**Background**

An artist is preparing a kinetic installation for a museum. Its central figure consists only of two above-knee prosthetic legs on a mast, which squat and rise slowly to a soundtrack. Two one-legged figures will join it later, one on each side.

**Goals**

- The hips travel at least 300 mm. At the bottom the knees are bent by at least 100°.
- One move takes about 3 s and is adjustable.
- The audience sees the legs themselves do the lifting.
- The legs look used and mismatched: one with a brake knee, one with a locking knee whose lock is gone.
- On a stop, a power cut or loss of air, the figure halts within 40 mm at any height and stays there. The crew can lower it without power.
- It survives 250 N from a hand, down on the hips or sideways on a knee.
- It runs a season of 50,000 squats without routine lubrication of the leg joints.

**Constraints**

- One figure, at a price of about €25,000.
- At most 2.0 m wide, 1.05 m deep, 1.5 m high and 50 kg.
- The base reaches at least 0.75 m to each side of centre, where the neighbours' bases will meet it.
- The flat stage has four M8 inserts in two rows 720 mm apart: front 340 mm left and 384 mm right of centre, rear 327 mm left and 330 mm right.
- Leg parts use the orthopaedic trade's connections: 30 mm tube, and a 17.5 mm pyramid on a 25 mm radius dome, held by four M8 set screws.
- The stage supplies 6 bar air by 6 mm tube, and 24 V DC at 0.5 A by an eight-pole M12 cable.
- Heated indoor hall. The mechanism stays open to view. The museum keeps visitors off the stage while it runs. The crew needs a latching stop at hand height.
- The maker is a small exhibition workshop with joinery, painting, welding, machining and sheet-metal work. It buys in castings, printing, electronics, plating, springs and upholstery.

## Design

**A squat worked back from the hips**

I start with the crouch. The left leg is 444 mm from hip to knee and 445 mm from knee to ankle; the right is 433 and 451 mm. That is mismatched enough to see, yet both can hang from hips at one height. With the hips 637 mm above the stage and the ankles 188 and 173 mm ahead of the mast's centre, the knees are bent 110° and 111°.

The hips need a guide, because two hinged legs won't stand alone. One central rail would be simplest. But 250 N sideways on a knee, 408 mm ahead of the hip, twists it by up to 102 Nm, and with one rail all of that crosses the carriage plate. A neck 26 mm wide would then have to be over 8 mm thick merely to reach yield in S355. So I put a size 20 rail and ball block near each hip, on two 40 x 40 x 2 mm uprights 156 mm apart, and join the blocks with a 6 mm plate. The rails are 500 mm long and the blocks 77.5 mm, which leaves 422 mm for travel.

**What lifts it**

A screw jack behind the carriage would hold its height by itself, but the legs would only follow, and the audience must see them lift. A gearmotor at each knee would need about 9 Nm in the crouch (an estimated 47 N carried x 0.367 m per radian / 2). It would also need a brake, and it would hide the joint. Air is already on the stage, so each thigh gets a catalogue cylinder, 32 mm bore and 80 mm stroke, pushing on a lever behind the shin. Its 35 mm caps pass between thigh tubes that stand 37 mm apart.

The crouch is the hard place. The cylinder's lever about the knee is 40 mm there, while the hips rise 367 mm per radian of knee. At 3.5 bar each piston pushes 281 N, so the pair lifts 2 x 281 x 40 / 367 = 61 N. A 25 mm bore would give 37 N at that pressure, less than the weight. I don't simply raise the pressure, because the knees are open and the force that closes them rises with it.

Against 47 N, 61 N leaves little for seals and wipers, so two extension springs help. Their fixed pin stands at half the travel. In the crouch each spring is stretched 102 mm at 0.25 N/mm, and the pair lifts 43 N. At the top they pull down as much, but there the cylinders can lift about 280 N. The knee swings 82° over 79 mm of stroke, and the hips rise 345 mm.

**Stopping halfway, and the heavy hand**

Venting the cylinders would drop the figure. Each port therefore has a throttle with a pilot-operated check, opened by pressure in the cylinder's other hose. The 5/3 valve vents all hoses in its middle position, and so does a dump valve that is shut at rest. Either way the checks close and trap air on both sides of the piston. A latching button on the left upright cuts all three coils.

Trapped air brings its own problem. Just above the crouch, 250 N on the hips puts 250 / (2 x 0.11) = 1,140 N on each piston, or 14 bar in parts rated for 10. A relief valve between each cap chamber and its check opens at 9 bar, so the figure yields. Its pull ring also lets the crew lower the figure by hand. I size the cylinder's mounting for 800 N, which is 10 bar: the 10 mm pin sees 400 N x 22 mm / 98 mm³ = 90 MPa.

At the bottom the carriage lands on two rubber buffers with 1 mm of stroke left, so a push goes into the mast and not through the knees. With the springs lifting 43 N and the cylinders still pulling down by 53 N, a central push leaves (250 + 47 + 53 - 43) / 2 = 154 N on each buffer, against its 167 N rating.

**Legs that look worn and still carry**

The knees are 7075, turned and milled, with 42CrMo4 axles in PTFE-lined bushes. The left one has a brake block on a swing pin. Left free, it would swing off its seat whenever the cylinder pushes, so one M4 screw locks it. The right one has an empty spring bore. The shins are 30 x 2 mm 6061 tube. A core inside each tube keeps the lever's bolts from crushing it.

Laminated sockets and moulded feet would each need a mould for a single copy. The price rules that out, so I have them printed in PA12 and painted, the sockets 4 mm thick. The feet carry nothing: an 18 mm hexagon steel post runs through each foot from the base to a small fork at the ankle. A beech keel shows in the top of the foot.

Each hip is two M8 rod ends on one bolt, either side of a 39.8 mm block. That makes a stiff hinge, and the studs adjust the thigh's length. The ankles are single rod ends, which accept the right shin's 2° outward lean. Each screws into a plug with the trade's square pyramid, 11.5 mm wide at its root. An M8 stud reaching up into it would leave a wall of 1.8 mm there, so both plugs put the root 47 mm from the ankle's axis, and the stud, which ends at 42 mm, stops 5 mm short of it.

**Base, hoses and leads**

Three 40 x 25 x 2 mm tubes, 1,740 mm long, lie flat on the stage. The outer two are 720 mm apart, over the inserts, with a welded sleeve round each bolt. Frame parts are sawn tube and laser-cut plate. Tabs, dowels and spigots place many of the small welded pieces, which saves fixtures on a one-off.

Four 6 mm hoses arch from the sockets to the back of the brace, then run along the rear tube to a valve box at the left end. No electric lead moves: a magnet on the carriage works two reed switches on the left upright.

**Building and servicing**

The frame is welded and painted first. Tapped strips hang inside the uprights from their caps, and the rails screw into them. Then come the carriage, feet and forks, and the base is bolted down. Each leg is built on the bench and offered up from the front, with one bolt at the hip and one at the ankle. With the carriage on its buffers, I set each knee rod end so that its piston stands 1 mm off the cap. Springs, valve box and hoses come last. To change a cylinder, the crew bleeds the trapped air, unbolts the rod end, takes the knee off at its upper pyramid and slides the socket down.

**Against the brief**

- Travel: met, 345 mm. Knee bend: met, 110° and 111°.
- Move time: missed by 0.6 s, and to be tested. 79 mm in 3 s would be 26 mm/s; halting in time allows only 22 mm/s, set at the throttles, so a full move takes 3.6 s.
- Legs do the lifting: met over a full rise; near the crouch the springs, which are in plain view, carry most of the weight, and they take it back near the top. Used, mismatched look: met in the two knees and limb lengths; the artist judges the paint. Mechanism open to view: met at the knees, rods, springs and rails; the sockets cover most of each cylinder barrel, and I ask the artist whether they need windows.
- Halt within 40 mm: to be tested. In a 3 s move the mean 115 mm/s and an estimated 0.2 s make it 23 mm, but a steady 26 mm/s at the piston moves the hips at about 240 mm/s near the crouch, which would make it 48 mm. I therefore set the throttles to 0.11 x 40 / 0.2 = 22 mm/s, which leaves nothing to spare, and I ask the artist whether the longer move suits the soundtrack. The 0.2 s has to be tested. On a loss of air while the figure sinks, pressure left in the hoses can hold the checks open, so a pressure switch must drop the coils; it isn't in the model yet. How long the trapped air holds the height is also to be tested. Lowering without power: missed. It is possible by the relief rings and, near the bottom, a push by hand, because the springs carry most of the weight there; but it isn't safe until the handle asked for below keeps hands out of the sockets.
- 250 N down: not shown. A central push takes 154 N of each buffer's 167 N, and the 47 N in that sum is an estimate, so the carried parts must be weighed or stronger buffers chosen; off centre, and higher up where the figure yields at 9 bar, to be tested.
- 250 N sideways: to be tested. The plate's neck is the weak spot, at an estimated 140 MPa if the block behind the hip takes its share.
- 50,000 squats: to be tested. Hips, knees and ankles are lined, but each cylinder's rear eye turns bare on its pin and must get a lined bush if it wears, and the spring loops bend to an estimated 720 MPa in greased grooves.
- Size: met, 1.75 m wide over the end plugs, about 0.92 m deep in the crouch, 1.35 m high. Mass: 42 kg by estimate, to be weighed.
- Base reach: met, 870 mm each side. Inserts: met, with bolts 340 mm left and 384 mm right in front, 327 and 330 mm behind. Leg connections: met, at the knees and at the ankles, with 30 mm tube and 17.5 mm pyramids on 25 mm radius domes, each held by four M8 set screws.
- Supply: met, by a 6 mm air inlet and an eight-pole M12 socket; two of the three 125 mA coils are on at a time and draw 0.25 A of the 0.5 A.
- Latching stop: met, about 1.35 m above the stage.
- Price: not costed; the €25,000 stays open until parts and hours are priced. Catalogue cylinders, printed sockets and feet, and tabbed plate serve it.

Two hazards remain. The open knees can crush a finger, so the figure depends on the museum keeping people away. The cylinders also stay charged when the supply is off, and the rings empty only their cap sides. Before opening anything, the crew must raise the figure fully, which vents the rod sides, then shut off the air and let it down by the rings. After a power cut they can't raise it, and pulling a ring puts a hand into the brim of a sinking socket. So each rod port must get a ring valve too, and all four need sheathed cables, which the moving legs can't pull, to one handle behind the mast; the room in the sockets has to be worked out, and the speed of descent tested.

I haven't drawn any of this in the model that follows. Its release waits for the ring valves, their cables and handle, and for the pressure switch.

design.py (build123d, millimetres) builds the pieces and their assembly, and ends with product, the parts list, where each made piece names the folder of its shop programs. Its other words: bodies: what moves as one, the first standing still; joins: how the copies of a body hold; joints: a tree, each at 0 in the pose drawn; holds_by: the pair that keeps a setting, or hand, or load; stops: copies that meet at the end of a range; loops: pins that close a linkage; springs: their two ends; cables: drawn only; order: each copy with the way it comes from, and how far; show: about six seconds of the product at work; stands: false if it is held, hung or bolted down; mounted: what a wall, door or bench holds; in_place: wound, tied or threaded where it sits; yearly: how many are made in a year; spec: the ratings, loads, sizes and flows of such a product; drives: what moves each axis. Part 1 of 4:

FILE: design.py
"""Squatting figure: two above-knee prostheses on a mast, raised by an air cylinder in each thigh."""

import functools
import math

from build123d import *


# ---------------------------------------------------------------- frame
TUBE, WALL, CORNER = 40, 2, 4  # square tube of the mast; the base tube is as wide
STAGE_Z = 8  # the stage's face; the anchor bolts reach down to z = 0 in its M8 inserts
BASE_H = 25
BASE_MID, BASE_TOP = STAGE_Z + BASE_H / 2, STAGE_Z + BASE_H
BASE_L = 1740  # this figure's share of the common base
BASE_Y = 360  # front and rear tube, from the middle one
MAST_X, PLATE_BEAM_X, END_BEAM_X = 78, 203, 588
ANCHORS_FRONT, ANCHORS_REAR, ANCHOR_HOLE = (-340, 384), (-327, 330), 14
HOSE_X, HOSE_HOLE, HOSE_BORE = -626, 20, 16  # the hoses cross the rear and the middle tube in sleeves, beside a cross tube
WELD_PLAY = 0.2  # of a pin, sleeve or tab that is welded into a hole
TAB_L, TAB_DRILL = 3, 3.5  # a square tab on a cut plate places it in a drilled hole for welding
DOWEL_D, DOWEL_L, DOWEL_IN, DOWEL_OUT = 3, 10, 6, 4.5  # slotted spring pins, and the depths of their two holes
UPRIGHT_L = 1300
CROSSBAR_Z = (390, 1082)
VENT = 4  # lets the air out of a tube that is welded shut
BRACE_RISE = CROSSBAR_Z[1] - TUBE / 2 - BASE_TOP
BRACE_L = math.hypot(BASE_Y, BRACE_RISE)
BRACE_LEAN = math.degrees(math.atan2(BASE_Y, BRACE_RISE))
SPRING_PIN_D, SPRING_PIN_L, SPRING_PIN_TAP, SPRING_PIN_DRILL = 14, 52, 14, 18
SPRING_PIN_AT = (8, 828)  # behind the brace's axis, and along it from its foot
TIES_AT = (42, 500, 895)  # along the brace
BASE_TIES_X = (-497, 690)  # the right one is for the next figure's hoses
TIE_W, TIE_T = 4.8, 1.2
TIE_HOLE, TIE_HOLE_DROP = 6, 7  # the rear tube lies flat on the stage, so its ties pass through it
FOOT_PLATE, FOOT_PLATE_T, FOOT_PLATE_R = (156, 208), 3, 12
FOOT_PLATE_AT = (110, -242)
DIMPLES, DIMPLE_D, DIMPLE_RIM = (106, 164), 6, 0.2  # one near each corner of a foot plate
SOLE_Z = BASE_TOP + FOOT_PLATE_T

# ---------------------------------------------------------------- guides and carriage
RAIL_L, RAIL_W, RAIL_H, RAIL_WAIST = 500, 20, 17.5, 14.6  # size 20 profile rail
RAIL_Z, RAIL_PITCH, RAIL_SCREWS, RAIL_SINK = 789, 60, 9, 8.5
RAIL_HOLES = [RAIL_Z + RAIL_PITCH * (k - RAIL_SCREWS // 2) for k in range(RAIL_SCREWS)]
BLOCK_H, BLOCK_GAP, BLOCK_W, BLOCK_BODY, BLOCK_FLANGE = 30, 4.6, 63, 42, 10
BLOCK_L, BLOCK_STEEL_L, BLOCK_HOLES = 77.5, 50.5, (53, 40)
KEEPER_Z, STOP_Z = 1089, 529  # the screw that keeps the backing strip, and the catch under the rail
STRIP_W, STRIP_T, STRIP_OVER = 20, 8, 15  # tapped strip inside each upright
MAST_CAP_T, CAP_SCREW_X, CAP_TAP, CAP_DRILL = 2, 5.5, 10, 12  # each strip hangs from the cap on its upright
STOP_D, STOP_L, STOP_STUD_L = 18, 30, 55
BUFFER_AT, BUFFER_D, BUFFER_TIP, BUFFER_H, BUFFER_STUD_L, BUFFER_PLATE = (44, -30), 20, 16.8, 15, 18, 1.5  # the crouch rests on two rubber buffers
BRACKET_Z, BRACKET_T, BRACKET_R, BRACKET_BACK = 581, 6, 12, 10
STOP_PAD, STOP_PAD_TAB = (20, 31), 10
CARRIAGE_T, CARRIAGE_PAD, CARRIAGE_BAR, CARRIAGE_R = 6, (96, 75), 26, 8
CARRIAGE_PAD_X = 80
CARRIAGE_BACK = -TUBE / 2 - BLOCK_H
HIP_Z, HIP_STAND, HIP_BOSS_R = 645, 13, 10
PIVOT_HOLE = 8.1  # for the M8 bolts of hips and ankles
BALL_PLAY = 0.2  # beside the ball of a rod end, until its bolt is drawn tight
HIP_Y = CARRIAGE_BACK - CARRIAGE_T - HIP_STAND
HIP_DOWEL_X = 12
SPRING_X, SPRING_OD, SPRING_WIRE, SPRING_COILS, SPRING_FREE = 37, 15, 1.4, 62, 112
SPRING_LUG_L, SPRING_LUG_H, SPRING_LUG_T = 35, 14, 3
HOOK_BUSH_D, HOOK_COLLAR_D, HOOK_GROOVE, HOOK_BORE = 9, 11.5, 2, 6.2  # each loop swings in the greased groove of a brass bush
# A magnet on the carriage works two reed switches on the back of the left upright, so that no lead moves with the legs
RISE = 345  # of the hips, at the end of the cylinders' stroke
SWITCH_L, SWITCH_W, SWITCH_H, SWITCH_FLANGE, SWITCH_PITCH = 23, 7, 6, 3, 14  # switch and magnet: a capsule beside a flange as wide, with two M3 holes
SWITCH_X, MAGNET_Y = 9.5, 24  # of their capsules, from the upright's axis
ARM_AT, ARM_T, ARM_H, ARM_L, ARM_NECK = (-50, 33), 3, 8, 86, (54, 68)  # x, and z over the hips; the arm widens to its head along the neck
SWITCHES_Z = (HIP_Z + ARM_AT[1], HIP_Z + ARM_AT[1] + RISE)

# ---------------------------------------------------------------- legs
# A limb's own axes: z along it toward the hip, y to the back, the origin level with the knee's axle.
ANKLE_X = 107
SETBACK = 12  # the knee's axle lies behind the limb's axis
PLATE_Z, PLATE_T = 79, 3
LEFT_PLATE, RIGHT_PLATE = (66, 38, 7), (84, 46, 14)  # wide, deep, corner radius
WELD_DISC_D, STUB_AF = 36, 20
SPIGOT_D, SPIGOT_LOW, SPIGOT_HIGH = 8, 4, 2 * PLATE_T + WALL  # centre the stub in the receiver, and in disc, plate and rung
THIGH_TUBE, THIGH_TUBE_R, THIGH_X, THIGH_TUBE_L = 15, 3, 26, 318
TUBE_NUT_L, TUBE_NUT_HEAD, TUBE_NUT_D, TUBE_NUT_BORE = 22, 12, 10.7, 8.5  # the thread lies in the head
RUNG_L, RUNGS_Z = 2 * THIGH_X - THIGH_TUBE, (PLATE_Z + PLATE_T + THIGH_TUBE / 2, 305)  # close the thigh to a frame
THIGH_END = PLATE_Z + PLATE_T + THIGH_TUBE_L + TUBE_NUT_HEAD
SOCKET_SCREWS_Z, SOCKET_HOLE = (170, 235), 5
RIVET_NUTS, RIVET_NUT_HEAD = {4: (6, 9, 10, 4.5, 4.7), 5: (7, 10, 12, 5.5, 5.6)}, 1  # hole, head diameter, length, threaded length, neck bore
SOCKET_SEAT = THIGH_TUBE / 2 + RIVET_NUT_HEAD
PIVOT = (-20, 291)  # y, z of the cylinder's rear pin
PIVOT_LUG_T, PIVOT_LUG_R, PIVOT_LUG_FOOT = 5, 10, 36
PIVOT_GAP = 2 * THIGH_X - PIVOT_LUG_T
PIN_D, PIN_PLAY, PIN_END, LUG_PLAY = 10, 0.04, 4, 0.6
SHIN_D, SHIN_WALL = 30, 2
SHIN_BOLTS_Z = (-46, -98)  # from the tube clamp's seat, as are the saddle's ends
SPARE_HOLES_Z, SPARE_HOLE = (-288, -339), 6
SHIN_CORE_PLAY, SHIN_CORE_OVER, SHIN_CORE_BORE = 0.3, 9, 16  # keeps the saddle bolts from crushing the tube
CORE_FLANGE_D, CORE_FLANGE_T = 29.6, 2  # hangs the core in the tube's mouth, its holes level with the tube's
SADDLE_D, SADDLE_Z = 35, (-111, -32)
LUG_T, LUG_GAP, LUG_R = 3, 32, 10
LUG_ROOT_Y = math.sqrt((SADDLE_D / 2) ** 2 - (LUG_GAP / 2) ** 2)
LEFT_CLEVIS, RIGHT_CLEVIS = (52.5, -45), (50, -47)  # y, z
LEFT_LUG_ROOT, RIGHT_LUG_ROOT, RIGHT_LUG_HEEL = (-81, -112), (-69, -93), (22, -91)
CLEVIS_SHIFT, SPACER_D = 2, 16  # unequal spacers centre the rod end on the right shin, which is aligned outward

# Prosthetic pyramid, 17.5 square on a dome of radius 25, and its receiver with four M8 set screws
PYRAMID_TOP, PYRAMID_H, PYRAMID_TAPER, PYRAMID_ROUND = 17.5, 12, 14, 21
PYRAMID_ROOT = PYRAMID_TOP - 2 * PYRAMID_H * math.tan(math.radians(PYRAMID_TAPER))
DOME_R, DOME_DEPTH, DOME_RIM = 25, 22, 17  # the centre lies DOME_DEPTH under the pyramid's root
GRIP_Z, SET_SCREW_TIP = 7.5, 3.4
RECEIVER_BORE, SEAT_RIM, BAND_R, BAND_Z = 25, 15.5, 20, 9.6
RECEIVER_DEEP, RECEIVER_L, RECEIVER_END_R = 14, 22, 12
RECEIVER_RIM_Z, RECEIVER_SEAM = 15, (11, 0.9, 0.8)  # a groove: from z, wide, deep
TUBE_SEAT_Z, TUBE_PLAY, SLEEVE_R, COLLAR_R = 16, 0.16, 17, 19
SLIT_W, SLIT_SAW, SLIT_AT, CLAMP_SCREW_Y = 1.2, 63, (34, 44), 20.5
LEFT_COLLAR, RIGHT_COLLAR = (27, 45), (30, 43)  # z from, to
CLAMP_LUG_Y, LEFT_CLAMP_LUG, RIGHT_CLAMP_LUG, CLAMP_FILLET = 26, 21, 16, 3.5
RIGHT_GROOVE = (7, 1.2, 110)  # wide, deep, degrees each way from the front
ADAPTER_L, LEFT_RING, RIGHT_RING = 51, 4, 11
LEFT_ADAPTER_GROOVE, RIGHT_ADAPTER_GROOVE = (38, 0.7, 0.4), (43.5, 4, 1.3)  # from z, wide, deep; the right one parts its ring in two
PLUG_NECK_R = 7

# Left knee: weight-activated brake knee, its brake block locked
BRAKE_TOP, BRAKE_LOW = 33, -20.5  # roots of its two pyramids
BRAKE_W, BRAKE_HEAD_W, BRAKE_FORK_W = 24, 44, 42
BRAKE_SEAT_Z, BRAKE_FLOOR_Z, BRAKE_UNDER_Z = 21, -10.5, -8.5
SWING_PIN, SWING_PIN_D, SWING_BOSS_R = (-19, 7), 8, 10.5
BRAKE_BOSS_R, BRAKE_EAR_R, BRAKE_NOSE_Y = 10, 11, -31
BRAKE_SEAT_Y, BRAKE_NOSE_DROP = -12, 0.5  # the block bears only behind this, so that its pin always goes in
BRAKE_PAD_D, BRAKE_PAD_Y, BRAKE_RELIEF_Y = 22, -10, 7
LOCK_SCREW_Y, LOCK_SCREW_Z, LOCK_SCREW_SINK, LOCK_SCREW_TAP, LOCK_SCREW_DRILL = -7, 2, 8, 7, 9
# Right knee: locking knee, its lock taken out
LOCK_TOP, LOCK_LOW = 23.5, -17
LOCK_HEAD_W, LOCK_BODY_W, LOCK_NOSE_W = 50, 32.8, 39
LOCK_SEAT_Z, LOCK_BOSS_R, LOCK_NOSE_Y = 11, 10.5, -22
LOCK_RECESS, LOCK_RECESS_HOLE = (27, 4), (10, 9)  # diameter, depth
LOCK_BORE, LOCK_BORE_RECESS, LOCK_BORE_Y = (15, 12), (22, 1.5), -3
LOCK_PIN, LOCK_PIN_D = (-15.5, 3), 6
BUSH_OD, BUSH_L, BUSH_FLANGE, BUSH_T, SIDE_PLAY = 12, 9, 18, 1, 0.2
LEAD_IN, EDGE = 0.5, 0.3

# Ankles and feet
FORK_W, FORK_D, FORK_R, FORK_OVER, FORK_UNDER = 19, 24, 8, 11, 13
FORK_SINK, FORK_DOWEL_Y = (11, 3.5), 6.5  # the fork is screwed to its post from above
PRINT_PLAY = 0.6  # of what is glued into a printed piece
FOOT_H, KEEL_D, KEEL_H, FOOT_HOLE = 72, 50, 45, 21
# A steel post, welded through the foot plate and down the cross tube, carries each ankle; it stands just proud of its foot
ANKLE_POST_AF, ANKLE_POST_OVER, ANKLE_POST_TAP, ANKLE_POST_DRILL = 18, 0.3, 16, 19
ANKLE_POST_TOP = SOLE_Z + FOOT_H + ANKLE_POST_OVER
FOOT_ARCH = (-90, 15, 4.5)  # y from, to, and its height
# The mould's seam, from the inner side round the heel: y on the foot's axis, degrees from the inner side, z
FOOT_SEAM = [(-120, 0, 13), (-94, 0, 12), (-70, 0, 20), (-48, 0, 32), (-20, 0, 38), (10, 0, 38), (22, 30, 27), (25, 90, 14), (22, 150, 13), (-8, 180, 17), (-44, 180, 17), (-82, 180, 14), (-120, 180, 15)]
FOOT_SEAM_H = 0.5
# Level outlines: z, heel y, front y, then x at four stations on the outer side and four on the inner, from the heel
OUTER_STATIONS, INNER_STATIONS = (0.08, 0.33, 0.6, 0.82), (0.08, 0.36, 0.68, 0.93)
LEFT_FOOT = [
    (0, 47, -136, 18, 22, 32, 36, -22, -17, -25, -22),
    (4, 54, -149, 24, 31, 39, 42, -27, -26, -35, -30),
    (11, 57, -156, 27, 34, 42, 44, -29, -32, -39, -33),
    (20, 56, -154, 26, 34, 40, 42, -29, -34, -40, -32),
    (30, 54, -130, 25, 34, 36, 34, -27, -35, -38, -26),
    (42, 49, -89, 22, 32, 34, 29, -25, -35, -35, -21),
    (57, 43, -54, 20, 31, 32, 27, -23, -35, -34, -19),
    (FOOT_H, 37, -32, 18, 31, 32, 26, -22, -35, -33, -19),
]
RIGHT_FOOT = [
    (0, 41, -148, 22, 27, 37, 40, -18, -13, -15, -12),
    (4, 48, -163, 27, 35, 46, 46, -23, -22, -27, -22),
    (11, 52, -171, 29, 38, 48, 49, -25, -28, -33, -27),
    (20, 51, -171, 29, 38, 46, 45, -24, -30, -34, -28),
    (30, 48, -150, 28, 38, 39, 34, -23, -32, -33, -25),
    (42, 42, -100, 26, 37, 35, 25, -21, -32, -33, -22),
    (57, 37, -57, 24, 36, 33, 24, -19, -33, -33, -20),
    (FOOT_H, 33, -32, 21, 34, 33, 24, -18, -32, -32, -19),
]
# Toes, the big one first: x at the root, x, y and z of the tip, width, height
LEFT_TOES = [(-20, -26, -184, 17, 25, 22), (-2, -4, -183, 16, 16, 19), (11, 10, -181, 16, 14, 18), (22, 22, -175, 16, 14, 17), (31, 33, -166, 16, 14, 17)]
RIGHT_TOES = [(-14, -14, -203, 23, 26, 23), (5, 8, -198, 21, 16, 19), (18, 22, -192, 20, 14, 18), (28, 33, -183, 19, 14, 18), (35, 43, -170, 18, 14, 18)]
TOE_L = 70
TOE_SECTIONS = [(0, 0.55), (0.2, 0.85), (0.42, 1), (0.6, 0.96), (0.76, 1), (0.88, 0.95), (0.96, 0.7), (1, 0.26)]  # along the toe, share of its size

# Sockets. A ring is: share of the way from mouth to brim, centre x, centre y, and a radius each 30 degrees from +x.
# A ridge, the laminate's seam or a prong under it, is: degrees from +x, z from and to, width, height. A band of tape is: share from and to, height.
SOCKET_WALL = 4
LEFT_SOCKET = dict(
    mouth=(69, 75, 81, 80, 76, 64, 72, 64, 59, 62, 59, 61),
    brim=(292, 311, 318, 314, 320, 313, 294, 266, 255, 255, 274, 292),
    rings=[
        (0, 10, -16, (46, 40, 43, 47, 49, 48, 46, 50, 47, 48, 50, 53)),
        (0.08, 7, -20, (58, 55, 57, 61, 63, 63, 61, 62, 63, 64, 64, 63)),
        (0.22, 3, -25, (69, 67, 70, 75, 76, 75, 74, 74, 74, 74, 74, 72)),
        (0.42, 2, -30, (75, 75, 77, 81, 80, 80, 80, 79, 79, 78, 78, 77)),
        (0.64, 2, -36, (78, 79, 80, 80, 80, 80, 80, 81, 81, 80, 80, 78)),
        (0.76, 3, -40, (74, 78, 80, 79, 79, 79, 79, 81, 82, 81, 76, 71)),
        (0.86, 4, -43, (77, 80, 81, 80, 80, 80, 81, 83, 83, 83, 81, 76)),
        (1, 7, -49, (86, 89, 88, 86, 88, 89, 88, 93, 88, 81, 94, 91)),
    ],
    ridges=[(268, 100, 236, 7, 0.5), (292, 66, 82, 16, 1.5), (350, 75, 105, 16, 1.5)],
    bands=[],
    notch=154,
)
RIGHT_SOCKET = dict(
    mouth=(73, 75, 89, 103, 106, 96, 90, 81, 75, 70, 68, 72),
    brim=(321, 319, 325, 322, 307, 302, 298, 299, 314, 324, 312, 319),
    rings=[
        (0, 1, -5, (47, 47, 49, 52, 52, 52, 49, 48, 48, 49, 49, 47)),
        (0.1, 3, -9, (57, 56, 58, 62, 61, 59, 58, 58, 58, 60, 60, 59)),
        (0.25, 5, -15, (66, 63, 64, 67, 68, 67, 66, 66, 67, 68, 69, 69)),
        (0.45, 8, -23, (73, 69, 68, 69, 71, 73, 73, 72, 71, 73, 75, 75)),
        (0.65, 11, -33, (79, 75, 72, 72, 75, 78, 78, 75, 74, 75, 78, 80)),
        (0.85, 13, -42, (83, 80, 77, 77, 80, 82, 81, 78, 75, 75, 79, 82)),
        (1, 14, -48, (84, 84, 81, 81, 85, 85, 82, 81, 74, 74, 79, 83)),
    ],
    ridges=[(264, 73, 98, 16, 1.5)],
    bands=[(0.44, 0.58, 0.6)],
    notch=144,
)
RIDGE_AXIS, RIDGE_FOOT = (5, -25), 1  # ridges and bands rise from so far under the skin
RIDGE_SECTIONS = [(0, 0.3), (0.1, 0.75), (0.25, 0.97), (0.5, 1), (0.75, 0.97), (0.9, 0.75), (1, 0.3)]  # along a ridge, share of its size
ROD_NOTCH_W = 34  # room for the swinging rod and barrel, from a socket's mouth up to the z of its notch
SOCKET_PAD, SOCKET_PAD_FLOOR = (14, 22), 5
BINDING_T, BINDING_DEEP = 2, 9
STITCHES, STITCH_D, STITCH_ROWS = 56, 1.8, (-2, -5.5)
RIVET_AT, RIVET_WAY, RIVET_CAP = (-51, -8, 98), (-0.93, 0.06, -0.36), (7, 3.5)  # the bump on the right socket: radius, height
PINHOLE_AT, PINHOLE_WAY, PINHOLE = (14, -101, 204), (0, 0.97, 0.23), 2.5  # in the front of the right socket
SUCTION_AT, SUCTION_WAY = (-27, -74, 72), (-0.42, -0.58, -0.7)
SUCTION_D, SUCTION_T, SUCTION_STEM, SUCTION_BUTTON, SUCTION_TAB, SUCTION_TAB_T = 33, 4, 20, 12, 15, 2.5

# ---------------------------------------------------------------- bought motion parts
# Round air cylinder MA 32 x 80 with a rear eye, from that eye along the rod
BORE, STROKE, BARREL_D, CAP_D, CAP_L, ROD_D, NOSE_D, NOSE_L = 32, 80, 33.6, 35, 27, 12, 24, 14
EYE_R, EYE_W, REAR_CAP, PISTON_L, SHOULDER, ROD_THREAD, ROD_TIP = 12, 16, 15, 25, 171, 22, 215
PORTS_Z, PORT_SEAT = (REAR_CAP + 9, SHOULDER - 9), 16.5
PISTON_GAP = 1  # each rod end is set so that its piston stands this far off the cap when the carriage meets the buffers
G18, G18_PITCH, HOSE_D, PILOT_D, LEAD_D, STOP_LEAD_D = 9.73, 0.907, 6, 4, 2.5, 3  # G1/8 ports, 6 and 4 mm air tube
THROTTLE_AXIS, THROTTLE_REACH, SOFT_START_REACH, TUBE_GRIP = 13, 38, 24, 15
THROTTLE_TURN = 12  # outward, toward the hoses' loops
CHECK_X, CHECK_TOP, CHECK_PORT = 15, 24, 6  # the pilot check in each throttle, and the depth of its M5 pilot port
ELBOW_D, ELBOW_AXIS, ELBOW_REACH, ELBOW_TURNS = 10.5, 12, 18.5, (137, 35)  # on the cap's and on the rod's throttle, turned inward
PLUG_TEE_L, PLUG_TEE_AXIS, PLUG_TEE_REACH = 30, 11, 18  # takes each hose, and branches off the other port's pilot air
PORT_TEE_H, PORT_TEE_AXIS, PORT_TEE_REACH = 24, 11, 14  # in the cap's port, under the throttle; its branch takes the relief valve
RELIEF_D, RELIEF_L, RELIEF_RING = 12, 24, 14
SMALL_EYE = dict(bore=8, ball=15.88, ball_w=12, eye=24, eye_w=9, shank=42)  # M8 male rod end, ISO 12240-4 K
LARGE_EYE = dict(bore=10, ball=19.05, ball_w=14, eye=26, eye_w=10.5, shank=43)  # M10 female rod end

# ---------------------------------------------------------------- valve box, at the base's left end
BOX_AT, BOX_L, BOX_W, BOX_H, BOX_T = (-753, -300), 220, 260, 50, 2
BOX_SCREWS = [(-97, 95), (-97, -15), (80, -60)]
BOX_BEAM_X, FRONT_NUT_X = BOX_AT[0] + BOX_SCREWS[0][0], BOX_AT[0] + BOX_SCREWS[2][0]
POSTS = [(x, y) for x in (-68, 98) for y in (-115, 115)]
VALVE_Y, VALVE_LIFT, VALVE_BODY, VALVE_PILOT, VALVE_COIL = 33, 16, (80, 27, 18), 12, 26
VALVE_OUTLET, VALVE_EXHAUST, VALVE_HOLES = 9.5, 16, ((-8, -9), (8, -9))
DUMP_Y, DUMP_L, DUMP_COVER, DUMP_PORT, DUMP_HOLES = -38, 44, 5, 8, ((-17.5, 9), (17.5, 9))
REGULATOR_AT, REGULATOR_BODY, REGULATOR_L, REGULATOR_HOLES = (-88, -76), (22, 24), 48, ((-7.5, -8), (-7.5, 8))
AIR_Z = VALVE_LIFT + VALVE_BODY[2] / 2
BRANCH_L, BRANCH_GAP = 36, 12
GROMMET_HOLE, GROMMET_BORE, INLET_HOLE, PANEL_HOLE = 25, 19, 14.2, 16.2
M12_X = 60
STOP_BUTTON_Y = 4  # the button stands on the left upright, at hand height
LEAD_HOLES_Z, LEAD_HOLE, LEAD_BORE = (975, 725), 12, 8  # in its rear wall: the lower switch's lead goes in at the second, and leaves with the button's by the first
BOARD, BOARD_T, BOARD_AT, BOARD_LIFT, BOARD_HOLES = (72, 46), 1.6, (54, -16), 6, (64, 38)
BOARD_HOLE, CLINCH_HOLE, TRAY_SCREW_HOLE = 3.2, 4.2, 6.6
LOUVRE, LOUVRE_PITCH, LOUVRE_HOLE = (7, 3), 8, 5  # over the board: shows its lamps and lets the exhaust air out
BOARD_SOCKETS = {"supply": (0, -17), "stop": (-28, 0), "dump coil": (30, 5), "up coil": (18, 17), "down coil": (-18, 17), "down switch": (-6, 17), "up switch": (6, 17)}

# Standard fasteners: head diameter, head height, key for ISO 4762 and ISO 7380; across flats and height for nuts
CAP_HEADS = {3: (5.5, 3, 2.5), 4: (7, 4, 3), 5: (8.5, 5, 4), 6: (10, 6, 5), 8: (13, 8, 6), 10: (16, 10, 8)}
BUTTON_HEADS = {4: (7.6, 2.2, 2.5), 5: (9.5, 2.75, 3), 6: (10.5, 3.3, 4)}
NUTS = {4: (7, 3.2), 5: (8, 4.7), 6: (10, 5.2), 8: (13, 6.8), 10: (16, 8.4)}
THIN_NUTS = {6: 3.2, 8: 4, 10: 5}
LOCK_NUTS = {6: 7, 8: 9.2, 10: 11.4}
DOME_NUTS = {5: (4, 6, 10), 8: (6.4, 9.6, 16)}  # hexagon's height, thread's depth, whole height

UP = (Align.CENTER, Align.CENTER, Align.MIN)
DOWN = (Align.CENTER, Align.CENTER, Align.MAX)


# ================================================================ helpers
def aim(at, way, x_dir=None):
    """A place at a point, with its z along a direction."""
    return Location(Plane(at, x_dir=x_dir, z_dir=way))


def drill(at, way, d, depth, pointed=False):
    """What a drill takes out, from a point along a direction."""
    with BuildPart(mode=Mode.PRIVATE) as hole:
        with Locations(aim(at, way)):
            Cylinder(d / 2, depth, align=UP)
            if pointed:
                with Locations((0, 0, depth)):
                    Cone(d / 2, 0, 0.3 * d, align=UP)
    return hole.part


def outline(*points):
    """A closed face through points (u, v); a third number rounds that corner."""
    with BuildSketch(mode=Mode.PRIVATE) as sketch:
        with BuildLine():
            Polyline([p[:2] for p in points], close=True)
        make_face()
        for p in points:
            if len(p) > 2:
                fillet(sketch.vertices().sort_by_distance((*p[:2], 0))[0], p[2])
    return sketch.sketch


def tangent(point, centre, radius, side):
    """Where the line from a point touches a circle, on its left (1) or right (-1) as seen from the point."""
    reach = math.dist(point, centre)
    angle = math.atan2(point[1] - centre[1], point[0] - centre[0]) - side * math.acos(radius / reach)
    return centre[0] + radius * math.cos(angle), centre[1] + radius * math.sin(angle)


def ear(points, centre, radius):
    """A face that runs counterclockwise through points and closes round a boss."""
    onto, off = tangent(points[-1][:2], centre, radius, -1), tangent(points[0][:2], centre, radius, 1)
    with BuildSketch(mode=Mode.PRIVATE) as sketch:
        add(outline(off, *points, onto, centre))
        with Locations(centre):
            Circle(radius)
    return sketch.sketch


def turned(*points):
    """A solid about z through points (r, z); a third number makes the way to that point an arc of this radius."""
    with BuildPart(mode=Mode.PRIVATE) as part:
        with BuildSketch(Plane.XZ):
            with BuildLine():
                for a, b in zip(points, points[1:] + points[:1]):
                    RadiusArc(a[:2], b[:2], b[2]) if len(b) > 2 else Line(a[:2], b)
            make_face()
        revolve(axis=Axis.Z)
    return part.part


def prism(sketch, plane, length):
    """A sketch drawn out equally to both sides of a plane."""
    with BuildPart(mode=Mode.PRIVATE) as part:
        with BuildSketch(plane):
            add(sketch)
        extrude(amount=length / 2, both=True)
    return part.part


def hexagon(across, z, height):
    with BuildPart(mode=Mode.PRIVATE) as part:
        with BuildSketch(Plane.XY.offset(z)):
            RegularPolygon(across / 2, 6, major_radius=False)
        extrude(amount=height)
    return part.part


def box_tube(wide, high, length, corner=CORNER):
    """Hollow section along z from 0."""
    with BuildPart(mode=Mode.PRIVATE) as tube:
        with BuildSketch():
            RectangleRounded(wide, high, corner)
            RectangleRounded(wide - 2 * WALL, high - 2 * WALL, corner - WALL, mode=Mode.SUBTRACT)
        extrude(amount=length)
    return tube.part


def sleeve(outside, bore, length, edge):
    with BuildPart() as part:
        Cylinder(outside / 2, length, align=UP)
        Hole(bore / 2)
        chamfer(part.edges().filter_by(GeomType.CIRCLE), edge)
    return part.part


def tab_hole(thick):
    """The drill for the square tab of a plate so thick."""
    return round(thick * math.sqrt(2) + WELD_PLAY, 1)


def tapped_hole(at, way, d, depth, core, drilled):
    return [drill(at, way, d, depth), drill(at, way, core, drilled, True)]


def ring_groove(radius, z, wide, deep):
    return turned((radius - deep, z), (radius + 1, z), (radius + 1, z + wide), (radius - deep, z + wide))


def dome_z(radius):
    """Height of the dome at a radius, from the pyramid's root."""
    return math.sqrt(DOME_R**2 - radius**2) - DOME_DEPTH


DOME_FLAT = math.sqrt(DOME_R**2 - DOME_DEPTH**2)
RECEIVER_FACE = dome_z(SEAT_RIM)


# ================================================================ frame
def long_tube(anchors=(), rivet_nuts=(), hoses=(), ties=()):
    """Lies with its length along z and its height along y."""
    with BuildPart() as tube:
        add(box_tube(TUBE, BASE_H, BASE_L))
        for x in anchors:
            add(drill((0, BASE_H / 2, x + BASE_L / 2), (0, -1, 0), ANCHOR_HOLE, BASE_H), mode=Mode.SUBTRACT)
        for x in rivet_nuts:
            add(drill((0, BASE_H / 2, x + BASE_L / 2), (0, -1, 0), RIVET_NUTS[5][0], 2 * WALL), mode=Mode.SUBTRACT)
        for x in hoses:
            add(drill((-TUBE / 2, 0, x + BASE_L / 2), (1, 0, 0), HOSE_HOLE, TUBE), mode=Mode.SUBTRACT)
        for x in ties:
            add(drill((-TUBE / 2, -TIE_HOLE_DROP, x + BASE_L / 2), (1, 0, 0), TIE_HOLE, TUBE), mode=Mode.SUBTRACT)
    return tube.part


def make_front_tube():
    return long_tube(ANCHORS_FRONT, [FRONT_NUT_X])


def make_middle_tube():
    return long_tube(hoses=[HOSE_X])


def make_rear_tube():
    return long_tube(ANCHORS_REAR, hoses=[HOSE_X], ties=BASE_TIES_X)


ANCHOR_SLEEVE = (ANCHOR_HOLE - WELD_PLAY, 9, BASE_H, LEAD_IN)  # keeps the anchor bolt from crushing its tube
HOSE_SLEEVE = (HOSE_HOLE - WELD_PLAY, HOSE_BORE, TUBE, LEAD_IN)


def make_anchor_sleeve():
    return sleeve(*ANCHOR_SLEEVE)


def make_hose_sleeve():
    return sleeve(*HOSE_SLEEVE)


CROSS_L = BASE_Y - TUBE
BOX_BEAM_HOLES = [BOX_AT[1] + y + BASE_Y - TUBE / 2 for _, y in BOX_SCREWS[:2]]


def make_cross_tube():
    with BuildPart() as tube:
        add(box_tube(TUBE, BASE_H, CROSS_L))
        add(drill((0, -BASE_H / 2, CROSS_L / 2), (0, 1, 0), VENT, 2 * WALL), mode=Mode.SUBTRACT)
    return tube.part


def make_box_beam():
    """The cross tube that carries the valve box."""
    with BuildPart() as tube:
        add(box_tube(TUBE, BASE_H, CROSS_L))
        for z in BOX_BEAM_HOLES:
            add(drill((0, BASE_H / 2, z), (0, -1, 0), RIVET_NUTS[5][0], 2 * WALL), mode=Mode.SUBTRACT)
    return tube.part


STRIP_HOLES = [(STOP_Z, 8), *((z, 5) for z in RAIL_HOLES), (KEEPER_Z, 5)]  # height, thread
REAR_HOLES = [(BRACKET_Z + BRACKET_T / 2, tab_hole(BRACKET_T)), *((z, LEAD_HOLE) for z in LEAD_HOLES_Z)]  # height, diameter
SWITCH_SCREWS = [(SWITCH_W, s * SWITCH_PITCH / 2) for s in (-1, 1)]
SWITCH_TAPS = [(SWITCH_X - across, TUBE / 2, z + along - BASE_TOP) for z in SWITCHES_Z for across, along in SWITCH_SCREWS]
CLEARANCE = {4: 4.5, 5: 5.5, 6: 6.6, 8: 9}


def make_upright():
    with BuildPart() as tube:
        add(box_tube(TUBE, TUBE, UPRIGHT_L))
        for z, thread in STRIP_HOLES:
            add(drill((0, -TUBE / 2, z - BASE_TOP), (0, 1, 0), CLEARANCE[thread], 2 * WALL), mode=Mode.SUBTRACT)
        for z, d in REAR_HOLES:
            add(drill((0, TUBE / 2, z - BASE_TOP), (0, -1, 0), d, 2 * WALL), mode=Mode.SUBTRACT)
        for at in SWITCH_TAPS:
            add(drill(at, (0, -1, 0), 3, 2 * WALL), mode=Mode.SUBTRACT)
    return tube.part


CROSSBAR_L = 2 * MAST_X - TUBE


def make_crossbar():
    with BuildPart() as tube:
        add(box_tube(TUBE, TUBE, CROSSBAR_L))
        add(drill((0, -TUBE / 2, CROSSBAR_L / 2), (0, 1, 0), VENT, 2 * WALL), mode=Mode.SUBTRACT)
    return tube.part


def make_brace():
    with BuildPart() as brace:
        with Locations((0, 0, -TUBE)):
            add(box_tube(TUBE, TUBE, BRACE_L + 2 * TUBE))
        level = Plane.XY.rotated((-BRACE_LEAN, 0, 0))
        split(bisect_by=level, keep=Keep.TOP)
        split(bisect_by=Plane((0, 0, BRACE_L), z_dir=level.z_dir), keep=Keep.BOTTOM)
        add(drill((-TUBE / 2, *SPRING_PIN_AT), (1, 0, 0), SPRING_PIN_D, TUBE), mode=Mode.SUBTRACT)
    return brace.part


def make_spring_pin():
    with BuildPart() as pin:
        Cylinder((SPRING_PIN_D - WELD_PLAY) / 2, SPRING_PIN_L)
        chamfer(pin.edges().filter_by(GeomType.CIRCLE), LEAD_IN)
        for way in (1, -1):
            add(drill((0, 0, way * SPRING_PIN_L / 2), (0, 0, -way), 6, SPRING_PIN_TAP), mode=Mode.SUBTRACT)
            add(drill((0, 0, way * SPRING_PIN_L / 2), (0, 0, -way), 5, SPRING_PIN_DRILL, True), mode=Mode.SUBTRACT)
    return pin.part


def foot_plate_blank():
    """One hole takes the ankle's post, the other the peg under the foot. Turned end for end, the plate serves either side."""
    with BuildPart(mode=Mode.PRIVATE) as plate:
        with BuildSketch():
            RectangleRounded(*FOOT_PLATE, FOOT_PLATE_R)
            with Locations([(ANKLE_X - FOOT_PLATE_AT[0], y) for y in FOOT_PLATE_HOLES]):
                RegularPolygon((ANKLE_POST_AF + WELD_PLAY) / 2, 6, major_radius=False, rotation=90, mode=Mode.SUBTRACT)
        extrude(amount=FOOT_PLATE_T)
    return plate.part


DIMPLES_AT = [(i * DIMPLES[0] / 2, j * DIMPLES[1] / 2, 0) for i in (-1, 1) for j in (-1, 1)]


def make_foot_plate():
    with BuildPart() as plate:
        add(foot_plate_blank())
        for at in DIMPLES_AT:
            add(drill(at, (0, 0, 1), DIMPLE_D, DIMPLE_RIM, True), mode=Mode.SUBTRACT)
    return plate.part


ANKLE_POST_L = ANKLE_POST_TOP - STAGE_Z


def make_ankle_post():
    """Its lower end is level with the base's underside."""
    with BuildPart() as post:
        add(hexagon(ANKLE_POST_AF, -ANKLE_POST_L, ANKLE_POST_L))
        add(tapped_hole((0, 0, 0), (0, 0, -1), 6, ANKLE_POST_TAP, 5, ANKLE_POST_DRILL), mode=Mode.SUBTRACT)
        add(drill((FORK_DOWEL_Y, 0, 0), (0, 0, -1), DOWEL_D, DOWEL_IN, True), mode=Mode.SUBTRACT)
    return post.part


def make_buffer_bracket():
    """Round the inner and the rear wall of the right upright, whose axis is its origin; the left one is turned over."""
    x, y, half = BUFFER_AT[0] - MAST_X, BUFFER_AT[1], TUBE / 2
    front, back = y - BRACKET_R, half + BRACKET_BACK
    with BuildPart() as bracket:
        with BuildSketch():
            add(outline((x - BRACKET_R, front, 10), (-half, front, 10), (-half, half), (BRACKET_BACK, half), (BRACKET_BACK, back, 3), (-back, back, 6), (x - BRACKET_R, -half, 20)))
            with Locations((0, half)):
                Rectangle(BRACKET_T, 2 * TAB_L)
            with Locations((x, y)):
                Circle(CLEARANCE[6] / 2, mode=Mode.SUBTRACT)
        extrude(amount=BRACKET_T)
    return bracket.part


MAST_TOP = BASE_TOP + UPRIGHT_L
STRIP_Y, STRIP_Z = WALL + (STRIP_T - TUBE) / 2, STOP_Z - STRIP_OVER
STRIP_L = MAST_TOP - STRIP_Z
CAP_SCREWS = [(s * CAP_SCREW_X, STRIP_Y) for s in (-1, 1)]


def make_backing_strip():
    with BuildPart() as strip:
        Box(STRIP_W, STRIP_T, STRIP_L, align=UP)
        for z, thread in STRIP_HOLES:
            add(drill((0, -STRIP_T / 2, z - STRIP_Z), (0, 1, 0), thread, STRIP_T), mode=Mode.SUBTRACT)
        for x, _ in CAP_SCREWS:
            add(tapped_hole((x, 0, STRIP_L), (0, 0, -1), 4, CAP_TAP, 3.3, CAP_DRILL), mode=Mode.SUBTRACT)
    return strip.part


def mast_cap(*holes):
    with BuildPart() as cap:
        with BuildSketch():
            RectangleRounded(TUBE, TUBE, CORNER)
            for at, d in [*((at, CLEARANCE[4]) for at in CAP_SCREWS), *holes]:
                with Locations(at):
                    Circle(d / 2, mode=Mode.SUBTRACT)
        extrude(amount=MAST_CAP_T)
    return cap.part


def make_mast_cap():
    return mast_cap()


def make_button_cap():
    return mast_cap(((0, STOP_BUTTON_Y), PANEL_HOLE))


STOP_SLEEVE = (STOP_D, 8.2, STOP_L, LEAD_IN)


def make_stop_sleeve():
    return sleeve(*STOP_SLEEVE)


def make_base_plug():
    """Its ribs, which give to the tube's bore, are drawn as a plain skirt"""
    with BuildPart() as plug:
        with BuildSketch():
            RectangleRounded(TUBE, BASE_H, CORNER)
        extrude(amount=5)
        fillet(plug.faces().sort_by(Axis.Z)[-1].edges(), 2)
        with BuildSketch():
            RectangleRounded(TUBE - 2 * WALL + 0.08, BASE_H - 2 * WALL + 0.08, CORNER - WALL)
            Rectangle(TUBE - 4 * WALL, BASE_H - 4 * WALL, mode=Mode.SUBTRACT)
        extrude(amount=-13)
    return plug.part


# ================================================================ guides and carriage
def rail_section(play):
    w, n, h = RAIL_W / 2 + play, RAIL_WAIST / 2 + play, RAIL_H
    half = [(w, -play), (w, h * 0.45), (n, h * 0.58), (n, h * 0.68), (w, h * 0.8), (w, h * 0.95 + play), (w - h * 0.05, h + play)]
    return outline(*half, *[(-u, v) for u, v in reversed(half)])


def make_rail():
    with BuildPart() as rail:
        add(prism(rail_section(0), Plane.XZ, RAIL_L))
        with Locations((0, 0, RAIL_H)):
            with GridLocations(0, RAIL_PITCH, 1, RAIL_SCREWS):
                CounterBoreHole(3, 4.75, RAIL_SINK)
    return rail.part


def make_guide_block():
    with BuildPart() as block:
        with Locations((0, 0, BLOCK_H)):
            Box(BLOCK_BODY, BLOCK_STEEL_L, BLOCK_H - BLOCK_GAP, align=DOWN)
            Box(BLOCK_W, BLOCK_STEEL_L, BLOCK_FLANGE, align=DOWN)
            with GridLocations(*BLOCK_HOLES, 2, 2):
                Hole(3, BLOCK_FLANGE)
        with Locations((0, 0, BLOCK_GAP)):  # end caps with their wipers
            Box(BLOCK_BODY - 1, BLOCK_L, BLOCK_H - BLOCK_GAP - 1, align=UP)
        add(prism(rail_section(0.05), Plane.XZ, BLOCK_L), mode=Mode.SUBTRACT)
    return block.part


def carriage_blank():
    """As cut, with a notch for each stop pad."""
    with BuildPart(mode=Mode.PRIVATE) as plate:
        with BuildSketch() as shape:
            with GridLocations(2 * CARRIAGE_PAD_X, 0, 2, 1):
                RectangleRounded(*CARRIAGE_PAD, CARRIAGE_R)
            Rectangle(2 * CARRIAGE_PAD_X, CARRIAGE_BAR)
            fillet([v for v in shape.vertices() if abs(abs(v.Y) - CARRIAGE_BAR / 2) < 0.01], CARRIAGE_T)
            with GridLocations(2 * MAST_X, 0, 2, 1):
                with GridLocations(*BLOCK_HOLES, 2, 2):
                    Circle(CLEARANCE[6] / 2, mode=Mode.SUBTRACT)
            with Locations((0, -CARRIAGE_PAD[1] / 2)):
                with GridLocations(2 * BUFFER_AT[0], 0, 2, 1):
                    Rectangle(STOP_PAD_TAB + WELD_PLAY, 2 * CARRIAGE_T, mode=Mode.SUBTRACT)
        extrude(amount=CARRIAGE_T)
    return plate.part


SPRING_LUG_X = (SPRING_PIN_L - SPRING_LUG_T) / 2


def make_carriage_plate():
    with BuildPart() as plate:
        add(carriage_blank())
        for x in HIP_DOWELS_X:
            add(drill((x, 0, 0), (0, 0, 1), DOWEL_D, CARRIAGE_T), mode=Mode.SUBTRACT)
        for x in (-SPRING_LUG_X, SPRING_LUG_X):
            add(drill((x, 0, 0), (0, 0, 1), tab_hole(SPRING_LUG_T), TAB_DRILL, True), mode=Mode.SUBTRACT)
        add(drill((*ARM_AT, 0), (0, 0, 1), tab_hole(ARM_T), TAB_DRILL, True), mode=Mode.SUBTRACT)
    return plate.part


ARM_TAPS = [(MAGNET_Y + across - CARRIAGE_BACK, along, 0) for across, along in SWITCH_SCREWS]


def magnet_arm_blank():
    half = [(0, ARM_H / 2), (ARM_NECK[0], ARM_H / 2, 10), (ARM_NECK[1], SWITCH_L / 2, 3), (ARM_L, SWITCH_L / 2, 3)]
    with BuildPart(mode=Mode.PRIVATE) as arm:
        with BuildSketch():
            add(outline(*((u, -v, *r) for u, v, *r in half), *reversed(half)))
            Rectangle(2 * TAB_L, ARM_T)
        extrude(amount=ARM_T)
    return arm.part


def make_magnet_arm():
    """Reaches back between the left spring and its upright."""
    with BuildPart() as arm:
        add(magnet_arm_blank())
        for at in ARM_TAPS:
            add(drill(at, (0, 0, 1), 3, ARM_T), mode=Mode.SUBTRACT)
    return arm.part


def make_stop_pad():
    wide, long = STOP_PAD
    with BuildPart() as pad:
        with BuildSketch():
            add(outline((-wide / 2, 0), (wide / 2, 0), (wide / 2, long, CARRIAGE_R), (-wide / 2, long, CARRIAGE_R)))
            Rectangle(STOP_PAD_TAB, 2 * CARRIAGE_T)
        extrude(amount=CARRIAGE_T)
    return pad.part


HIP_BLOCK_L = 2 * THIGH_X - SMALL_EYE["ball_w"] - BALL_PLAY

def hip_block_profile():
    return ear([(-HIP_BOSS_R, HIP_STAND), (HIP_BOSS_R, HIP_STAND)][::-1], (0, 0), HIP_BOSS_R)


def make_hip_block():
    with BuildPart() as block:
        add(prism(hip_block_profile(), Plane.XY, HIP_BLOCK_L))
        Hole(PIVOT_HOLE / 2)
        chamfer(block.edges().group_by(Axis.Z)[0] + block.edges().group_by(Axis.Z)[-1], LEAD_IN)
        for z in (-HIP_DOWEL_X, HIP_DOWEL_X):
            add(drill((0, HIP_STAND, z), (0, -1, 0), DOWEL_D, DOWEL_OUT, True), mode=Mode.SUBTRACT)
    return block.part


def make_spring_lug():
    with BuildPart() as lug:
        with BuildSketch():
            add(ear([(-SPRING_LUG_L, SPRING_LUG_H / 2), (-SPRING_LUG_L, -SPRING_LUG_H / 2)], (0, 0), SPRING_LUG_H / 2))
            with Locations((-SPRING_LUG_L, 0)):
                Rectangle(2 * TAB_L, SPRING_LUG_T)
            Circle(CLEARANCE[6] / 2, mode=Mode.SUBTRACT)
        extrude(amount=SPRING_LUG_T)
    return lug.part


HOOK_AT = SPRING_X - SPRING_PIN_L / 2
HOOK_BUSH_L = HOOK_AT + 1.5 * HOOK_GROOVE


def hook_bush_blank():
    r, collar, start = HOOK_BUSH_D / 2, HOOK_COLLAR_D / 2, HOOK_AT - 1.5 * HOOK_GROOVE
    return turned((0, 0), (r, 0), (r, start), (collar, start), (collar, HOOK_BUSH_L), (0, HOOK_BUSH_L))


def make_hook_bush():
    with BuildPart() as bush:
        add(hook_bush_blank())
        add(ring_groove(HOOK_COLLAR_D / 2, HOOK_AT - HOOK_GROOVE / 2, HOOK_GROOVE, (HOOK_COLLAR_D - HOOK_BUSH_D) / 2), mode=Mode.SUBTRACT)
        Hole(HOOK_BORE / 2)
    return bush.part


def make_spring():
    """The coils are drawn as a tube, and the full loop at each end as a ring"""
    r = (SPRING_OD - SPRING_WIRE) / 2
    with BuildPart() as spring:
        with Locations((0, 0, SPRING_L / 2)):
            Cylinder(SPRING_OD / 2, SPRING_L - 3.1 * r)
            Cylinder(r - SPRING_WIRE / 2, SPRING_L, mode=Mode.SUBTRACT)
        with Locations((0, 0, r), (0, 0, SPRING_L - r)):
            with Locations(Rot(90, 0, 0)):
                Torus(r, SPRING_WIRE / 2)
        Box(2 * SPRING_OD, 2 * SPRING_OD, SPRING_L, align=UP, mode=Mode.INTERSECT)
    return spring.part


# ================================================================ thigh
SPIGOT_HOLE = SPIGOT_D + WELD_PLAY


def knee_plate(size):
    with BuildPart() as plate:
        with BuildSketch():
            RectangleRounded(*size)
            Circle(SPIGOT_HOLE / 2, mode=Mode.SUBTRACT)
        extrude(amount=PLATE_T)
    return plate.part


def make_left_knee_plate():
    return knee_plate(LEFT_PLATE)


def make_right_knee_plate():
    return knee_plate(RIGHT_PLATE)


def make_weld_disc():
    with BuildPart() as disc:
        Cylinder(WELD_DISC_D / 2, PLATE_T, align=UP)
        Hole(SPIGOT_HOLE / 2)
    return disc.part


def stub(leg):
    with BuildPart() as bar:
        with Locations((0, 0, -SPIGOT_LOW)):
            Cylinder(SPIGOT_D / 2, SPIGOT_LOW + leg.stub_l + SPIGOT_HIGH, align=UP)
        chamfer(bar.edges().filter_by(GeomType.CIRCLE), LEAD_IN)
        add(hexagon(STUB_AF, 0, leg.stub_l))
    return bar.part


def make_left_stub():
    return stub(LEFT)


def make_right_stub():
    return stub(RIGHT)


def make_thigh_tube():
    with BuildPart() as tube:
        add(box_tube(THIGH_TUBE, THIGH_TUBE, THIGH_TUBE_L, THIGH_TUBE_R))
        for z in SOCKET_SCREWS_Z:
            add(drill((0, THIGH_TUBE / 2, z - PLATE_Z - PLATE_T), (0, -1, 0), RIVET_NUTS[4][0], 2 * WALL), mode=Mode.SUBTRACT)
        add(drill((0, -THIGH_TUBE / 2, PIVOT[1] - PLATE_Z - PLATE_T), (0, 1, 0), tab_hole(PIVOT_LUG_T), 2 * WALL), mode=Mode.SUBTRACT)
    return tube.part


def make_thigh_rung():
    """Its hole is a vent, and in the lower rung also the seat of the stub's spigot."""
    with BuildPart() as rung:
        add(box_tube(THIGH_TUBE, THIGH_TUBE, RUNG_L, THIGH_TUBE_R))
        add(drill((0, THIGH_TUBE / 2, RUNG_L / 2), (0, -1, 0), SPIGOT_HOLE, THIGH_TUBE), mode=Mode.SUBTRACT)
    return rung.part


def make_tube_nut():
    with BuildPart() as nut:
        Cylinder(THIGH_TUBE / 2, TUBE_NUT_HEAD, align=DOWN)
        Cylinder(TUBE_NUT_D / 2, TUBE_NUT_L, align=DOWN)
        chamfer(nut.edges().group_by(Axis.Z)[0] + nut.edges().group_by(Axis.Z)[-1], EDGE)
        Hole(4)
        add(drill((0, 0, -TUBE_NUT_L), (0, 0, 1), TUBE_NUT_BORE, TUBE_NUT_L - TUBE_NUT_HEAD, True), mode=Mode.SUBTRACT)
    return nut.part


PIVOT_RISE = -PIVOT[0] - THIGH_TUBE / 2


def make_pivot_lug():
    with BuildPart() as lug:
        with BuildSketch():
            add(ear([(-PIVOT_LUG_FOOT / 2, -PIVOT_RISE), (PIVOT_LUG_FOOT / 2, -PIVOT_RISE)], (0, 0), PIVOT_LUG_R))
            with Locations((0, -PIVOT_RISE)):
                Rectangle(PIVOT_LUG_T, 2 * TAB_L)
            Circle(PIN_D / 2 + 0.1, mode=Mode.SUBTRACT)
        extrude(amount=PIVOT_LUG_T)
    return lug.part


E_CLIPS = {6: (12, 0.7), 8: (16, 1)}  # DIN 6799, by groove: outside, thickness


def clip_pin(d, span, groove):
    """A pin with a groove for an E-clip on each side of the span."""
    width = E_CLIPS[groove][1] + 0.05
    with BuildPart() as pin:
        Cylinder((d - PIN_PLAY) / 2, span + 2 * (width + PIN_END))
        chamfer(pin.edges().filter_by(GeomType.CIRCLE), LEAD_IN)
        with Locations((0, 0, (span + width) / 2), (0, 0, -(span + width) / 2)):
            Cylinder(d, width, mode=Mode.SUBTRACT)
            Cylinder(groove / 2, width)
    return pin.part


CYLINDER_PIN_SPAN = PIVOT_GAP + 2 * PIVOT_LUG_T + LUG_PLAY
EYE_SPACER = (SPACER_D, PIN_D + 0.2, (PIVOT_GAP - EYE_W - LUG_PLAY) / 2, EDGE)


def make_cylinder_pin():
    return clip_pin(PIN_D, CYLINDER_PIN_SPAN, 8)


def make_eye_spacer():
    return sleeve(*EYE_SPACER)


# ================================================================ sockets
def meridians(socket):
    """Twelve curves on the skin, from the mouth to the brim."""
    curves = []
    for k, (low, high) in enumerate(zip(socket["mouth"], socket["brim"])):
        turn = math.radians(30 * k)
        curves.append(Edge.make_spline([Vector(x + r[k] * math.cos(turn), y + r[k] * math.sin(turn), low + share * (high - low)) for share, x, y, r in socket["rings"]]))
    return curves


def skin_ring(curves, share, inward=0.0, onward=0.0):
    """The closed curve round a socket at a share of its length, moved into the wall and along it."""
    shares = [min(share + onward / c.length, 1) if onward < 0 else share for c in curves]
    spots = [c @ s for c, s in zip(curves, shares)]
    points = []
    for k, (curve, s) in enumerate(zip(curves, shares)):
        normal = (curve % s).cross(spots[(k + 1) % 12] - spots[k - 1]).normalized()
        points.append(spots[k] + normal * inward + (curve % s) * max(onward, 0))
    return Wire([Edge.make_spline(points, periodic=True, parameters=list(range(13)))])


def skin(curves, inward):
    rings = [skin_ring(curves, k / 12, inward) for k in range(13)]
    return Shell.make_loft(rings).face(), rings[0], rings[-1]


def closed(faces):
    solid = Solid(Shell(faces))
    return solid if solid.volume > 0 else Solid(solid.wrapped.Reversed())


def socket_pad(seat, skin_face):
    """A pad from a rivet nut's head out into the socket's wall."""
    with BuildPart(mode=Mode.PRIVATE) as pad:
        with BuildSketch(seat):
            SlotOverall(*SOCKET_PAD[::-1])
        extrude(amount=80)
    return min(pad.solid().split(skin_face, Keep.ALL), key=lambda s: s.center().Y)


def ridge(skin_face, turn, start, end, wide, high):
    """A low blister along the skin, its ends sunk under it."""
    ray = Vector(math.cos(math.radians(turn)), math.sin(math.radians(turn)), 0)
    hits = [max(skin_face.find_intersection_points(Axis((*RIDGE_AXIS, start + along * (end - start)), ray)), key=lambda hit: ray.dot(hit[0])) for along, _ in RIDGE_SECTIONS]
    path = Edge.make_spline([at for at, _ in hits])
    with BuildPart(mode=Mode.PRIVATE) as blister:
        for (at, normal), (_, size) in zip(hits, RIDGE_SECTIONS):
            out, ahead = normal * math.copysign(1, normal.dot(ray)), path.tangent_at(at)
            with BuildSketch(Plane(at - out * RIDGE_FOOT, x_dir=out.cross(ahead), z_dir=ahead)):
                Ellipse(size * wide / 2, size * (RIDGE_FOOT + high))
        loft()
    return blister.part


def band(curves, start, end, high):
    """A low step all round, with sloping edges."""
    slope, crown = (end - start) / 10, [k / 4 for k in range(5)]
    rings = [skin_ring(curves, start + slope + k * (end - start - 2 * slope), -high) for k in crown]
    feet = [skin_ring(curves, share, RIDGE_FOOT) for share in (start - slope, end + slope)]
    flanks = [Shell.make_loft(pair, ruled=True).face() for pair in ([feet[0], rings[0]], [rings[-1], feet[1]], feet)]
    return closed([Shell.make_loft(rings).face(), *flanks])


def socket_shell(socket):
    curves = meridians(socket)
    outer, inner, middle = (skin(curves, inward) for inward in (0, SOCKET_WALL, SOCKET_WALL / 2))
    edges = [Shell.make_loft([outer[k], inner[k]], ruled=True).face() for k in (1, 2)]
    with BuildPart(mode=Mode.PRIVATE) as shell:
        add(closed([outer[0], inner[0], *edges]))
        for row in socket["bands"]:
            add(band(curves, *row))
        for row in socket["ridges"]:
            add(ridge(outer[0], *row))
        with BuildSketch(Plane.XZ.offset(-25)):
            with Locations((0, socket["notch"] - 50)):
                SlotOverall(100, ROD_NOTCH_W, rotation=90)
        extrude(amount=-50, mode=Mode.SUBTRACT)
        for x in (-THIGH_X, THIGH_X):
            for z in SOCKET_SCREWS_Z:
                seat = Plane((x, SOCKET_SEAT, z), x_dir=(0, 0, 1), z_dir=(0, 1, 0))
                add(socket_pad(seat, middle[0]))
                add(drill(seat.origin, (0, 1, 0), SOCKET_HOLE, 60), mode=Mode.SUBTRACT)
                add(drill(seat.offset(SOCKET_PAD_FLOOR).origin, (0, 1, 0), 8.5, 60), mode=Mode.SUBTRACT)
    return shell.part


SUCTION = aim(SUCTION_AT, SUCTION_WAY, Vector(SUCTION_WAY).cross(Vector(0.45, -0.3, 0.84)))


def make_left_socket():
    with BuildPart() as socket:
        add(socket_shell(LEFT_SOCKET))
        with Locations(SUCTION):
            Cylinder(SUCTION_D / 2 - 1, 10, align=DOWN)
            Cylinder(SUCTION_D / 2 + 10, 10, align=UP, mode=Mode.SUBTRACT)
            Cylinder((SUCTION_STEM + PRINT_PLAY) / 2, 20, align=DOWN, mode=Mode.SUBTRACT)
    return socket.part


def make_right_socket():
    radius, high = RIVET_CAP
    with BuildPart() as socket:
        add(socket_shell(RIGHT_SOCKET))
        with Locations(aim(RIVET_AT, RIVET_WAY)):
            add(turned((0, -2.5), (radius, -2.5), (radius, -1.5), (0, high, -1.06 * radius)))
        with Locations(aim(PINHOLE_AT, PINHOLE_WAY)):
            Cylinder(PINHOLE / 2, 4 * SOCKET_WALL, mode=Mode.SUBTRACT)
    return socket.part


def make_suction_valve():
    """The cap of the socket's one-way valve, glued in: with no wearer it has no work, and no inside"""
    with BuildPart() as valve:
        Cylinder(SUCTION_D / 2, SUCTION_T, align=UP)
        with Locations((0, -SUCTION_D / 2 - 0.5)):
            Cylinder(SUCTION_TAB / 2, SUCTION_TAB_T, align=UP)
        fillet(valve.faces().sort_by(Axis.Z)[-1].edges(), 1)
        with Locations((0, 0, SUCTION_T)):
            Cylinder(SUCTION_BUTTON / 2 + 1, 2, align=DOWN, mode=Mode.SUBTRACT)
            add(turned((0, -2), (SUCTION_BUTTON / 2, -2), (SUCTION_BUTTON / 2, -1), (0, 0.5, -SUCTION_BUTTON)))
        Cylinder(SUCTION_STEM / 2, 10, align=DOWN)
        chamfer(valve.edges().group_by(Axis.Z)[0], LEAD_IN)
    return valve.part


def make_edge_binding():
    """Leather strip folded over the right socket's brim and glued; its stitches are drawn as dents"""
    curves, glue, t, stitches = meridians(RIGHT_SOCKET), 0.1, BINDING_T, []
    section = [(-glue, -BINDING_DEEP), (-t, -BINDING_DEEP + 1), (-t - 0.5, 0), (-0.5, t + 0.5), (SOCKET_WALL + 0.5, t + 0.5), (SOCKET_WALL + t, 0), (SOCKET_WALL + t, -BINDING_DEEP), (SOCKET_WALL + glue, -BINDING_DEEP), (SOCKET_WALL + glue, glue), (-glue, glue)]
    rings = [skin_ring(curves, 1, inward, onward) for inward, onward in section]
    with BuildPart() as binding:
        add(closed([Shell.make_loft([a, b], ruled=True).face() for a, b in zip(rings, rings[1:] + rings[:1])]))
        for row, onward in enumerate(STITCH_ROWS):
            outside, inside = (skin_ring(curves, 1, inward, onward) for inward in (-t - 1, -0.6))
            for k in range(STITCHES):
                at, to = (ring.edge().position_at((k + row / 2) / STITCHES) for ring in (outside, inside))
                stitches.append(drill(at, to - at, STITCH_D, t + 0.4))
        add(stitches, mode=Mode.SUBTRACT)
    return binding.part


# ================================================================ knees
def knee_blank(root, way, flank, end):
    """A knee half as turned: the pyramid's peg, its dome, and a flank (r, z) out to the bar."""
    peg, top = PYRAMID_ROUND / 2, root + way * PYRAMID_H
    rim = (DOME_RIM, root + way * dome_z(DOME_RIM))
    return turned((0, top), (peg, top), (peg, root), (DOME_FLAT, root), (*rim, way * DOME_R), (flank[0][0], rim[1]), *flank, (flank[-1][0], end), (0, end))


def pyramid_cut(root, way):
    """What is milled from the peg to leave the pyramid."""
    with BuildPart(mode=Mode.PRIVATE) as waste:
        with Locations((0, 0, root + way * PYRAMID_H / 2)):
            Cylinder(PYRAMID_ROUND, PYRAMID_H)
        with BuildSketch(Plane.XY.offset(root)):
            Rectangle(PYRAMID_ROOT, PYRAMID_ROOT)
        with BuildSketch(Plane.XY.offset(root + way * PYRAMID_H)):
            Rectangle(PYRAMID_TOP, PYRAMID_TOP)
        loft(mode=Mode.SUBTRACT)
    return waste.part


def knee_plan(wide, front, back, front_r, back_r):
    return outline((-wide / 2, front, front_r), (wide / 2, front, front_r), (wide / 2, back, back_r), (-wide / 2, back, back_r))
